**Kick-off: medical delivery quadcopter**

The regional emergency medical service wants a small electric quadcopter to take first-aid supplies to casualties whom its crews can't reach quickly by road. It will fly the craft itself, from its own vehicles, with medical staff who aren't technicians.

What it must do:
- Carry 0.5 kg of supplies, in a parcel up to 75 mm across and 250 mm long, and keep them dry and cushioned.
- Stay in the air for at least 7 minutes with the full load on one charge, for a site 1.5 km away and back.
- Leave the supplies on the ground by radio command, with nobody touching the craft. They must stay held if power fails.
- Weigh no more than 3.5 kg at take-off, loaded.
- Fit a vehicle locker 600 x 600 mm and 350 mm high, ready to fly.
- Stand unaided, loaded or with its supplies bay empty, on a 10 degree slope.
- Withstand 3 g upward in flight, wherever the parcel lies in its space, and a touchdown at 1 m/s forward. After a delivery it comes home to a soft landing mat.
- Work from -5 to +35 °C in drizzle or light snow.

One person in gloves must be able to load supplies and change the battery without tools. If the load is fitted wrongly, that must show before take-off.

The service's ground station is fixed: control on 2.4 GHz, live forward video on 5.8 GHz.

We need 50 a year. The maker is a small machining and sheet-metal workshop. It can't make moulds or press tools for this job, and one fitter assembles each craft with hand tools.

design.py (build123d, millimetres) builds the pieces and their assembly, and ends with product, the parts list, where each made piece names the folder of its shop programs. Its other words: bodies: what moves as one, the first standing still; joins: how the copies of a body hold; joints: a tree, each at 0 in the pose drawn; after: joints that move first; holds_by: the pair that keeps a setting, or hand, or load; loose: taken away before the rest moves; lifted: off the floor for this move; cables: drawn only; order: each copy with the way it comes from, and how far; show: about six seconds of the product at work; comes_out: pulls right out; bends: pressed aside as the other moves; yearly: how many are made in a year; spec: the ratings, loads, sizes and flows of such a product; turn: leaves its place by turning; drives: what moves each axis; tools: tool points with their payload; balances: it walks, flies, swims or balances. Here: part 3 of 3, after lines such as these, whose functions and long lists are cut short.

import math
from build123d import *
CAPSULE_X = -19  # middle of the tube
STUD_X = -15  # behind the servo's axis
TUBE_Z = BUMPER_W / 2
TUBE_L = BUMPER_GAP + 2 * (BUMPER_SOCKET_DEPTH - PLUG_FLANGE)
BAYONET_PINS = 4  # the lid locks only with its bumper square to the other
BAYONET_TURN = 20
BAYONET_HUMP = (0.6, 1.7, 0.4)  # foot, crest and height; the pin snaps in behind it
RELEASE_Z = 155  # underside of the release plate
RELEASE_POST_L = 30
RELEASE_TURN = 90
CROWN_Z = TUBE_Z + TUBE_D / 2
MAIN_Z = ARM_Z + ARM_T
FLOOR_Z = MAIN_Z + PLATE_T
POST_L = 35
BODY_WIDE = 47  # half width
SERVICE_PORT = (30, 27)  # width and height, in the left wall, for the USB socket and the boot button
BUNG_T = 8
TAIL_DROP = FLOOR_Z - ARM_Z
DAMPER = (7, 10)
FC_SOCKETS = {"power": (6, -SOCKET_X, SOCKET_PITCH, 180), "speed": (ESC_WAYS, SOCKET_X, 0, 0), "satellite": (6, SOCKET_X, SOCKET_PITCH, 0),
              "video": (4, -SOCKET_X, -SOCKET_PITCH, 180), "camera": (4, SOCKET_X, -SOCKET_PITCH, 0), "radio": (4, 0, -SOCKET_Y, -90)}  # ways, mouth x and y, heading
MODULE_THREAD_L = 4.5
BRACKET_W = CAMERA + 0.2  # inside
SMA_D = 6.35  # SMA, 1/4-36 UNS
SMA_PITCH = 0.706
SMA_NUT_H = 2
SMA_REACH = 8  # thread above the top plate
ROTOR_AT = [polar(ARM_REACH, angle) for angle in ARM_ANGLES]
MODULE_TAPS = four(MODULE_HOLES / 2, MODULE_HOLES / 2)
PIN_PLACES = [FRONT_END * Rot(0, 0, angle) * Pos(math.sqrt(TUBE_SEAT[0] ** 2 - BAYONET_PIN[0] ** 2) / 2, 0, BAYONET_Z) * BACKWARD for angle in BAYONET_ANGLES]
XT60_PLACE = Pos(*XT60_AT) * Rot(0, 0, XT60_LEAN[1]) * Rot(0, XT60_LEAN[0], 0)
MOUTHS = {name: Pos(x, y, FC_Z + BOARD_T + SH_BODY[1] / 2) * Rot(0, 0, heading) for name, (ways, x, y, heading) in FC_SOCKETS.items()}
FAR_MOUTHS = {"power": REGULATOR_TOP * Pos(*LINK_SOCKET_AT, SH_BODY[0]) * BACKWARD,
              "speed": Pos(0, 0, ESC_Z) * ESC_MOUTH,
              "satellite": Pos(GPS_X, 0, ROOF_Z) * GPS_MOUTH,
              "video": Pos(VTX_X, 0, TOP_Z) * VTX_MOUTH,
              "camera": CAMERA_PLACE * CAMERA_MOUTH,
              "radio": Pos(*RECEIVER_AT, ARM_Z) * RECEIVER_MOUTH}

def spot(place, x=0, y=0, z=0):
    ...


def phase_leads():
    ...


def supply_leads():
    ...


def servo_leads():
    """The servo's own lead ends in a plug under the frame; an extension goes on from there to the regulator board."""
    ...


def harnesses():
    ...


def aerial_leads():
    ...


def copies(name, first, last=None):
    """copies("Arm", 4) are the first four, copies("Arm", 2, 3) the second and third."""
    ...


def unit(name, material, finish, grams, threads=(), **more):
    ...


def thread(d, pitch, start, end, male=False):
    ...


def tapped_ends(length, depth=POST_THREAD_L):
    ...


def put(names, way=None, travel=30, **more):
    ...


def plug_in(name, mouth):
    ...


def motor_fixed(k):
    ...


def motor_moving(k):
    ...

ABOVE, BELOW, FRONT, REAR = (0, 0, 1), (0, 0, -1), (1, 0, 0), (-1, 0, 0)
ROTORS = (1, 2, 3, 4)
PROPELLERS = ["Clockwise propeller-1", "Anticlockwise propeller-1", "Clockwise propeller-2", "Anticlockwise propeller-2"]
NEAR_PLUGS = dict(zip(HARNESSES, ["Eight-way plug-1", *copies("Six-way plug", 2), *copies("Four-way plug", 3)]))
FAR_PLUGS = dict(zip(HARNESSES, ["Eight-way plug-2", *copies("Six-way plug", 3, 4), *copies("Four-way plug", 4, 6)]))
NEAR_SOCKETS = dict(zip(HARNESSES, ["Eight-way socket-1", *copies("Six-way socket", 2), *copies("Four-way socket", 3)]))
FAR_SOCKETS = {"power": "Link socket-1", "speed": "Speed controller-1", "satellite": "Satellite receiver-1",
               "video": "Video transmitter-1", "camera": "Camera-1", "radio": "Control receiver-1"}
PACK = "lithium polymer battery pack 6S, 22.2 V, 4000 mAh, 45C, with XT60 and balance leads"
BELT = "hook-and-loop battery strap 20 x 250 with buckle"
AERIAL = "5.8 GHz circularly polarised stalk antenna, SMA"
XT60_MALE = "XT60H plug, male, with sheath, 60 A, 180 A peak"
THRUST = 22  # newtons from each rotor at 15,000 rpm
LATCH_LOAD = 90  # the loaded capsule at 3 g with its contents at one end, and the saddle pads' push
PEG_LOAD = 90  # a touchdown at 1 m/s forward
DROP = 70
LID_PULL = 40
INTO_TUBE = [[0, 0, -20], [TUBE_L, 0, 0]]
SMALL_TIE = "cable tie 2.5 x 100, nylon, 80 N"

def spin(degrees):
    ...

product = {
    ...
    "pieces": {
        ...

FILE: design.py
        "Battery end plate": unit(PACK, "glass-fibre laminate", "white plastic", 2),
        "Strap": unit(BELT, "fabric", "black fabric", 5),
        "Buckle": unit(BELT, "acetal", "black plastic", 1),
        "Battery socket": unit("XT60 socket, female, 60 A, 180 A peak", "PA66", "#e0a526 plastic", 3.5),
        "Supply plug": unit(XT60_MALE, "PA66", "#e0a526 plastic", 3.5),
        "Plug sheath": unit(XT60_MALE, "PA66", "grey plastic", 0.6),
        "Balance plug": unit("JST XH housing, 7 ways", "PA66", "white plastic", 0.6),
        "Grommet": unit("rubber grommet, blind, for a 20 mm hole, 20 x 15, 1.5 mm panel", "rubber", "black rubber", 2.1, flexible=True),
        **{name: unit(SMALL_TIE, "PA66", "black plastic", 0.3, flexible=True) for name in ("Cable tie", "Supply tie", "Lead tie", "Bundle tie")},
        "Lead sleeve": unit("braided sleeve, bore 4.4, cut 52 long", "polyester", "black fabric", 0.3),
        "Feed fuse": unit("wire-ended fuse 3 A, 125 V DC, in shrink sleeve", "ceramic and copper", "black plastic", 0.4),
        "Speed controller": unit("four-channel brushless speed controller for multirotors, 25.2 V, 4 x 60 A, conformal coated, with current sensor and current limit", "FR4", "#1d2126 plastic", 20),
        "Capacitor": unit("low-ESR electrolytic capacitor 1000 uF 35 V, 12.5 x 20", "aluminium", "#20304f plastic", 4),
        "Video transmitter": unit("video transmitter 5.8 GHz, 5 V 3 W, in a finned case", "aluminium", "black anodised", 13, [thread(2, 0.4, (x, y, 0), (x, y, -MODULE_THREAD_L)) for x, y in MODULE_TAPS]),
        "Satellite receiver": unit("GNSS receiver with compass and patch antenna on its own ground plane, sealed, 5 V 0.3 W", "FR4 and ceramic", "#a9adb2 plastic", 12),
        "Control receiver": unit("radio control receiver 2.4 GHz, 5 V 0.5 W, in shrink sleeve", "FR4", "black plastic", 3),
        "Receiver aerial": unit("2.4 GHz T dipole aerial on a stiff stem, with coaxial lead", "copper in nylon", "black plastic", 2.5),
        "Camera": unit("micro video camera 19 x 19, 5 V 0.7 W, brass M2 inserts", "ABS", "black plastic", 9, [thread(2, 0.4, (0, s * BRACKET_W / 2, 0), (0, s * (BRACKET_W / 2 - 4.5), 0)) for s in (1, -1)]),
        "Antenna socket": unit("SMA bulkhead jack, right angle", "brass", "brass", 4, [thread(SMA_D, SMA_PITCH, (0, 0, -1), (0, 0, SMA_REACH), True)]),
        "Antenna socket nut": unit("SMA panel nut 1/4-36", "brass", "brass", 0.4, [thread(SMA_D, SMA_PITCH, (0, 0, 0), (0, 0, SMA_NUT_H))]),
        "Antenna plug": unit(AERIAL, "brass", "brass", 3, [thread(SMA_D, SMA_PITCH, (0, 0, SMA_NUT_H + 1), (0, 0, SMA_REACH))]),
        "Antenna": unit(AERIAL, "ABS", "black plastic", 6),
        "Eight-way socket": unit("JST SH socket, 8 ways, side entry", "PA9T", "#e9e2cf plastic", 0.1),
        "Six-way socket": unit("JST SH socket, 6 ways, side entry", "PA9T", "#e9e2cf plastic", 0.1),
        "Four-way socket": unit("JST SH socket, 4 ways, side entry", "PA9T", "#e9e2cf plastic", 0.1),
        "Link socket": unit("JST SH socket, 6 ways, top entry", "PA9T", "#e9e2cf plastic", 0.1),
        "USB socket": unit("USB-C receptacle, 16 ways, with through-hole shell legs", "stainless steel", "nickel", 0.9),
        "Eight-way plug": unit("JST SH plug, 8 ways", "PBT", "white plastic", 0.1),
        "Six-way plug": unit("JST SH plug, 6 ways", "PBT", "white plastic", 0.1),
        "Four-way plug": unit("JST SH plug, 4 ways", "PBT", "white plastic", 0.1),
        "Regulator socket": unit("JST XH header, 2 ways, 3 A", "PA66", "#e9e2cf plastic", 0.3),
        "Regulator plug": unit("JST XH plug, 2 ways, 3 A", "PA66", "white plastic", 0.2),
        "Servo socket": unit("JST XH header, 3 ways, 3 A", "PA66", "#e9e2cf plastic", 0.4),
        "Servo plug": unit("JST XH plug, 3 ways, 3 A", "PA66", "white plastic", 0.3),
        "Body post": unit("round standoff M3 x 35, female-female, outside 6, aluminium", "aluminium", "aluminium", 2.3, tapped_ends(POST_L)),
        "Tail riser": unit("round standoff M3 x 12 + 6, male-female, outside 6, aluminium", "aluminium", "aluminium", 0.9,
                           [tapped_ends(TAIL_DROP)[0], thread(3, 0.5, (0, 0, TAIL_DROP), (0, 0, TAIL_DROP + 6), True)]),
        "Release standoff": unit("hexagon standoff M3 x 30, female-female, 5 across flats, brass", "brass", "brass", 4.6, tapped_ends(RELEASE_POST_L)),
        "Hub spacer": unit("aluminium round spacer M3 x 10, plain, outside 6", "aluminium", "aluminium", 0.55),
        "Stack spacer": unit("aluminium round spacer M3 x 5, plain, outside 6", "aluminium", "aluminium", 0.28),
        "Damper": unit("anti-vibration mount 7 x 10 M3, two tapped brass inserts", "rubber", "black rubber", 0.9, tapped_ends(DAMPER[1], 4.2)),
        "Deck standoff": {"bought": "STANDOFF M3x10", "finish": "brass"},
        "Board standoff": {"bought": "STANDOFF M3x6"},
        "Clinch nut": {"bought": "CLINCH M3"},
        "Insert": {"bought": "INSERT M3x6"},
        "Arm bolt": {"bought": "ISO4762 M3x16", "finish": "zinc steel"},
        "Post bolt": {"bought": "ISO4762 M3x20", "finish": "zinc steel"},
        "Stack stud": {"bought": "STUD M3x12"},
        "Motor screw": {"bought": "ISO4762 M3x14", "finish": "zinc steel"},
        "Frame screw": {"bought": "ISO4762 M3x8", "finish": "zinc steel"},
        "Top screw": {"bought": "ISO7380 M3x8", "finish": "zinc steel"},
        "Board screw": {"bought": "ISO7380 M3x5", "finish": "zinc steel"},
        "Module screw": {"bought": "ISO7045 M2x5"},
        "Servo screw": unit("flanged button head screw M3 x 10, ISO 7380-2", "steel", "zinc steel", 0.8, [thread(3, 0.5, (0, 0, 0), (0, 0, -10), True)]),
        "Servo nut": {"bought": "ISO10511 M3"},
        "Horn screw": {"bought": "ISO7380 M3x6", "finish": "zinc steel"},
        "Cam screw": {"bought": "ISO4762 M2.5x8", "finish": "zinc steel"},
    },
    "bodies": {
        "frame": ["Clamp plate-1"],
        **{f"rotor {k}": [*motor_moving(k), PROPELLERS[k - 1], f"Propeller nut-{k}"] for k in ROTORS},
        "cam": ["Servo output-1", "Servo horn-1", "Horn screw-1", "Latch cam-1", *copies("Cam screw", 4)],
        "capsule": ["Tube-1", "Liner-1", "End plug-1", "End pad-1", "Bumper-1", "Stud-1", "Seat washer-1", "Nut plate-1", "Stud seal-1", "Breather-1",
                    "Peg-1", *copies("Bayonet pin", BAYONET_PINS)],
        "lid": ["Lid-1", "Lid seal-1", "End pad-2", "Bumper-2"],
        "bung": ["Service bung-1"],
    },
    # Every screw that goes into a metal thread without a nylon insert takes medium threadlocker, which is not listed as a join
    "joins": [
        *[[nut, "Main plate-1", "press"] for nut in copies("Clinch nut", 8) + copies("Stack stud", 4)],
        *[[nut, "Camera bracket-1", "press"] for nut in copies("Clinch nut", 9, 10)],
        *[[post, "Top plate-1", "press"] for post in copies("Deck standoff", 6)],
        *[[post, "Clamp plate-1", "press"] for post in copies("Board standoff", 4)],
        *[[insert, saddle, "press"] for insert, saddle in zip(copies("Insert", 4), ("Saddle-1", "Saddle-1", "Rear saddle-1", "Rear saddle-1"))],  # knurled, and melted in
        *[[pad, saddle, "glue"] for pad, saddle in zip(copies("Saddle pad", 4), ("Rear saddle-1", "Rear saddle-1", "Saddle-1", "Saddle-1"))],
        *[[f"Cable tie-{k}", f"{held}-{k}", "tie"] for k in ROTORS for held in ("Arm", "Lead sleeve")],
        *[[strap, held, "tie"] for strap in copies("Strap", 2) for held in ("Battery-1", "Battery deck-1")],  # drawn tight and shut by hook and loop
        *[["Supply tie-1", held, "tie"] for held in ("Main plate-1", "Capacitor-1")],
        *[[tie, "Main plate-1", "tie"] for tie in copies("Lead tie", 2)],  # each holds one battery lead down, so that no pull on the plug reaches the solder
        *[[tie, held, "tie"] for tie in copies("Lead tie", 3, 4) for held in ("Clamp plate-1", "Receiver aerial-1")],
        *[[socket, "Flight controller-1", "solder"] for socket in (*NEAR_SOCKETS.values(), "USB socket-1")],
        *[[socket, "Regulator board-1", "solder"] for socket in ("Link socket-1", "Regulator socket-1", "Servo socket-1")],
        # The plugs hold by their contacts and locking ribs, and come out by hand
        *[[plugs[name], sockets[name], "press"] for plugs, sockets in ((NEAR_PLUGS, NEAR_SOCKETS), (FAR_PLUGS, FAR_SOCKETS)) for name in FC_SOCKETS],
        ["Regulator plug-1", "Regulator socket-1", "press"],
        ["Servo plug-1", "Servo socket-1", "press"],
        ["Release plug-1", "Release socket-1", "press"],
        ["Battery socket-1", "Supply plug-1", "press"],
        ["Capacitor-1", "Speed controller-1", "solder"],
        ["Control receiver-1", "Clamp plate-1", "glue"],  # double-sided foam tape
        ["Satellite receiver-1", "Top plate-1", "glue"],  # a frame of sealing tape
        ["Release socket-1", "Clamp plate-1", "glue"],
        ["Feed fuse-1", "Main plate-1", "glue"],  # bedded in silicone
        ["Barometer foam-1", "Flight controller-1", "glue"],
        # Contact adhesive under the whole of each foam wall and at their butt keeps them out of the propellers; the top plate comes off.
        *[[block, held, "glue"] for block, held in (("Nose block-1", "Main plate-1"), ("Tail block-1", "Main plate-1"), ("Tail block-1", "Clamp plate-1"), ("Tail block-1", "Nose block-1"))],
        ["Battery pad-1", "Battery deck-1", "glue"],
        *[[cemented, "Tube-1", "glue"] for cemented in ("End plug-1", "Peg-1", *copies("Bayonet pin", BAYONET_PINS))],  # PVC solvent cement
        ["Nut plate-1", "Tube-1", "glue"],  # epoxy; it keeps the plate in place until the stud clamps it
        ["Lid seal-1", "Lid-1", "glue"],
        ["Breather-1", "Tube-1", "glue"],
        ["Liner-1", "Tube-1", "glue"],  # a bead of contact adhesive along its seam
        ["End pad-1", "End plug-1", "glue"],
        ["End pad-2", "Lid-1", "glue"],
        ["Bumper-1", "End plug-1", "glue"],  # the foam is EVA, which takes contact adhesive
        ["Bumper-2", "Lid-1", "glue"],
    ],
    "joints": [
        *[{"name": f"rotor {k}", "type": "hinge", "on": "frame", "moves": f"rotor {k}", "at": [*ROTOR_AT[k - 1], MAIN_Z], "axis": [0, 0, (-1) ** k]} for k in ROTORS],
        {"name": "release", "type": "hinge", "on": "frame", "moves": "cam", "at": [0, 0, RELEASE_Z], "axis": [0, 0, 1], "range": [0, RELEASE_TURN]},
        {"name": "drop", "type": "slide", "on": "frame", "moves": "capsule", "at": [STUD_X, 0, CROWN_Z], "axis": [0, 0, -1], "range": [0, DROP],
         "after": {"release": RELEASE_TURN}, "comes_out": True, "lifted": True, "holds_by": ["Latch cam-1", "Stud-1"]},
        # Bayonet: pressed in against its sponge, the lid twists its humps past the pins, and then comes away freely.
        {"name": "lid", "type": "turn-slide", "on": "capsule", "moves": "lid", "at": [CAPSULE_X + TUBE_L / 2, 0, TUBE_Z], "axis": [1, 0, 0],
         "range": {"turn": [0, BAYONET_TURN], "slide": [-BAYONET_HUMP[2], LID_PULL]}, "after": {"lid.turn": BAYONET_TURN, "lid.slide": -BAYONET_HUMP[2]}, "comes_out": True, "lifted": True, "holds_by": ["Lid-1", "Bayonet pin-1"]},
        {"name": "bung", "type": "slide", "on": "frame", "moves": "bung", "at": [0, BODY_WIDE, FLOOR_Z + SERVICE_PORT[1] / 2], "axis": [0, 1, 0], "range": [0, 2 * BUNG_T],
         "loose": True, "holds_by": ["Service bung-1", "Nose block-1"]},
    ],
    "bends": [["Lid seal-1", "Tube-1"]],
    "drives": [
        *[{"joint": f"rotor {k}", "by": [f"Motor stator-{k}", f"Motor magnets-{k}"], "rated": 0.2, "peak": 0.35, "speed": 90000} for k in ROTORS],
        {"joint": "release", "by": ["Servo case-1", "Servo output-1"], "rated": 0.4, "peak": 1.3, "speed": 330},
    ],
    # With contents on board, the pack is strapped about 15 further forward to bring the centre of mass within 5 of the rotors' centre.
    "tools": [{"on": "Tube-1", "at": [CAPSULE_X, 0, TUBE_Z], "payload_kg": 0.5}],

    # Battery rail: 22.2 V (25.2 V full), 24 A in loaded hover, which gives 8 minutes, and 140 A for seconds, from the pack (180 A) through the XT60 pair (180 A peak)
    #   and 12 AWG leads straight to the speed controller. That limits each motor to 35 A, and the flight controller brings the sum down to 60 A within 5 s.
    #   The XT60 pair is the isolator; the radio's disarm switch stops all four motors.
    #   Nothing else cuts the motors in the air: the rail has no fuse and no low-voltage cut-off. The flight controller counts the charge used and
    #   allows for the sag under load; it warns by radio and buzzer at 30% left, and lands at 20%.
    #   Each motor: one 60 A channel of the speed controller, three 18 AWG phase leads along its arm, sleeved at the root; no brake or encoder.
    #   Regulator board: 20 AWG pair from the speed controller's supply pads, with a 3 A fuse at the tap.
    # 6 V rail: 3 A from the regulator board, for the release servo (1.8 A stalled), by an extension to the socket in the clamp plate and the servo's own lead.
    # 5 V rail: 1.2 A from the regulator board by the six-way power harness, which also carries the servo signal and the battery voltage.
    #   The flight controller feeds the satellite receiver and compass, the camera, the video transmitter and the control receiver,
    #   each by its own harness; the eight-way speed harness takes four motor signals out and brings the current reading back.
    # 3.3 V rail: 0.2 A on the flight controller, for its processor, gyroscope, accelerometer, barometer and log memory; it also runs from the USB socket.
    #   The buzzer and the lamp behind the service bung tell armed, disarmed and failsafe. Both boards are conformal coated.
    "cables": [*phase_leads(), *supply_leads(), *servo_leads(), *harnesses(), *aerial_leads()],
    "order": [
        put("Clamp plate-1"),
        put(copies("Board standoff", 4), BELOW),
        put(copies("Release standoff", 4), BELOW),
        put(copies("Frame screw", 4), ABOVE),
        put(copies("Tail riser", 2), ABOVE),
        put(copies("Frame screw", 15, 16), BELOW),
        put(["Control receiver-1", "Receiver aerial-1"], ABOVE),
        put(copies("Lead tie", 3, 4), in_place="tied"),
        put("Release socket-1", BELOW),
        plug_in(FAR_PLUGS["radio"], FAR_MOUTHS["radio"]),
        put(copies("Arm", 4), ABOVE),
        put(copies("Hub spacer", 4), ABOVE),
        {"group": "main plate", "steps": [
            put("Main plate-1"),
            put(copies("Clinch nut", 8), ABOVE),
            put(copies("Stack stud", 4), BELOW),
            put(copies("Stack spacer", 4), ABOVE),
            put("Speed controller-1", ABOVE),
            put(copies("Damper", 4), ABOVE),
            put(["Capacitor-1", "Feed fuse-1"], ABOVE),
            put(["Supply tie-1", *copies("Lead tie", 2)], in_place="tied")]},
        put("@main plate", ABOVE, 50),
        put(copies("Arm bolt", 8), BELOW),
        *[put(motor_fixed(k) + motor_moving(k), ABOVE, 50) for k in ROTORS],
        put(copies("Tip plate", 4), BELOW),
        put(copies("Motor screw", 16), BELOW),
        put(copies("Lead sleeve", 4), ABOVE),
        put(copies("Cable tie", 4), in_place="tied"),
        {"group": "regulator", "steps": [
            put("Regulator board-1"),
            put(["Link socket-1", "Regulator socket-1", "Servo socket-1"], ABOVE)]},
        put("@regulator", ABOVE, 50),
        put(copies("Board screw", 5, 8), ABOVE),
        {"group": "controller", "steps": [
            put("Flight controller-1"),
            put([*NEAR_SOCKETS.values(), "USB socket-1", "Barometer foam-1"], ABOVE)]},
        put("@controller", ABOVE),
        put(copies("Board screw", 4), ABOVE),
        {"group": "camera", "steps": [
            put("Camera bracket-1"),
            put(copies("Clinch nut", 9, 10), ABOVE),
            put("Camera-1", ABOVE),
            put("Module screw-5", (0, -1, 0)),
            put("Module screw-6", (0, 1, 0))]},
        put("@camera", ABOVE),
        put(copies("Board screw", 9, 10), BELOW),
        *[plug_in(NEAR_PLUGS[name], MOUTHS[name]) for name in FC_SOCKETS],
        *[plug_in(FAR_PLUGS[name], FAR_MOUTHS[name]) for name in ("power", "speed", "camera")],
        put(["Regulator plug-1", "Servo plug-1"], ABOVE),
        put(copies("Body post", 8), ABOVE, 50),
        put(copies("Post bolt", 4) + copies("Frame screw", 13, 14), BELOW),
        put("Nose block-1", ABOVE, 50),
        put("Tail block-1", ABOVE, 60),
        {"group": "top plate", "steps": [
            put("Top plate-1"),
            put(copies("Deck standoff", 6), BELOW),
            put(["Video transmitter-1", "Antenna socket-1"], BELOW),
            put([*copies("Module screw", 4), "Antenna socket nut-1", "Satellite receiver-1"], ABOVE),
            *[plug_in(FAR_PLUGS[name], FAR_MOUTHS[name]) for name in ("satellite", "video")]]},
        put("@top plate", ABOVE, 100),
        # Plug and grommet are already on the leads. The plug comes up through the bare hole as the plate goes down, and the grommet is then snapped in
        put(["Supply plug-1", "Plug sheath-1"], (0, -1, 0), 50),
        put("Grommet-1", ABOVE),
        put(copies("Top screw", 8), ABOVE),
        put("Service bung-1", (0, 1, 0)),
        put("Battery deck-1", ABOVE),
        put(copies("Frame screw", 17, 22), ABOVE),
        put("Battery pad-1", ABOVE),
        put(["Antenna plug-1", "Antenna-1"], ABOVE),
        {"group": "rear saddle", "steps": [put("Rear saddle-1"), put(copies("Insert", 3, 4), ABOVE), put(copies("Saddle pad", 2), FRONT)]},
        {"group": "front saddle", "steps": [put("Saddle-1"), put(copies("Insert", 2), ABOVE), put(copies("Saddle pad", 3, 4), FRONT)]},
        {"group": "release", "steps": [
            put("Release plate-1"),
            put(["Servo case-1", "Servo output-1"], BELOW, 40),
            put(copies("Servo screw", 4), BELOW),
            put(copies("Servo nut", 4), ABOVE),
            put("Servo horn-1", BELOW),
            put("Horn screw-1", BELOW),
            put("Latch cam-1", BELOW),
            put(copies("Cam screw", 4), BELOW),
            put("@rear saddle", BELOW),
            put("@front saddle", BELOW),
            put(copies("Frame screw", 9, 12), ABOVE)]},
        put("@release", BELOW, 40),
        put(copies("Frame screw", 5, 8), BELOW),
        put("Release plug-1", BELOW, 12),
        {"group": "lid", "steps": [
            put("Lid-1"),
            put("Lid seal-1", REAR),
            put("End pad-2", REAR),
            put("Bumper-2", FRONT)]},
        {"group": "end plug", "steps": [put("End plug-1"), put("End pad-1", FRONT)]},
        {"group": "capsule", "steps": [
            put("Tube-1"),
            put("Peg-1", ABOVE),
            *[put(f"Bayonet pin-{k}", path=[spot(place, z=10) - spot(place), [LID_PULL, 0, 0]]) for k, place in enumerate(PIN_PLACES, 1)],
            put(["Breather-1", "Nut plate-1"], path=INTO_TUBE),
            put("Stud seal-1", ABOVE),
            put("Seat washer-1", ABOVE),
            put("Stud-1", ABOVE),
            put("Liner-1", REAR, TUBE_L),
            put("@end plug", REAR),
            put("Bumper-1", REAR),
            put("@lid", FRONT, LID_PULL, turn={"at": [0, 0, TUBE_Z], "axis": FRONT, "angle": BAYONET_TURN})]},
        put("@capsule", BELOW, DROP),  # raised with the latch open; the servo then shuts it
        put(["Battery-1", "Battery end plate-1"], ABOVE, 50),
        put(copies("Buckle", 2), (0, -1, 0)),
        put(copies("Strap", 2), in_place="threaded"),
        put("Battery socket-1", spot(XT60_PLACE, -1) - spot(XT60_PLACE), 10),
        put("Balance plug-1", (0, 1, 0), 50),
        put("Bundle tie-1", in_place="tied"),
        put(PROPELLERS, ABOVE),
        put(copies("Propeller nut", 4), ABOVE),
    ],
    "show": [
        {"move": spin(1440), "seconds": 2, "steady": True},
        {"move": {**spin(2160), "release": RELEASE_TURN}, "seconds": 1, "steady": True},
        {"move": {**spin(3240), "drop": DROP}, "seconds": 1.5, "steady": True},
        {"move": {**spin(3600), "lid.turn": BAYONET_TURN}, "seconds": 0.5, "steady": True},
        {"move": {**spin(4320), "lid.slide": LID_PULL}, "seconds": 1, "steady": True},
    ],
    "spec": {"grams": 2400, "volts": 22.2, "loads": [*[{"on": f"Motor base-{k}", "newtons": THRUST, "way": list(ABOVE)} for k in ROTORS],
                                                      {"on": "Stud-1", "newtons": LATCH_LOAD, "way": list(BELOW)},
                                                      {"on": "Peg-1", "newtons": PEG_LOAD, "way": list(FRONT)}]},
}
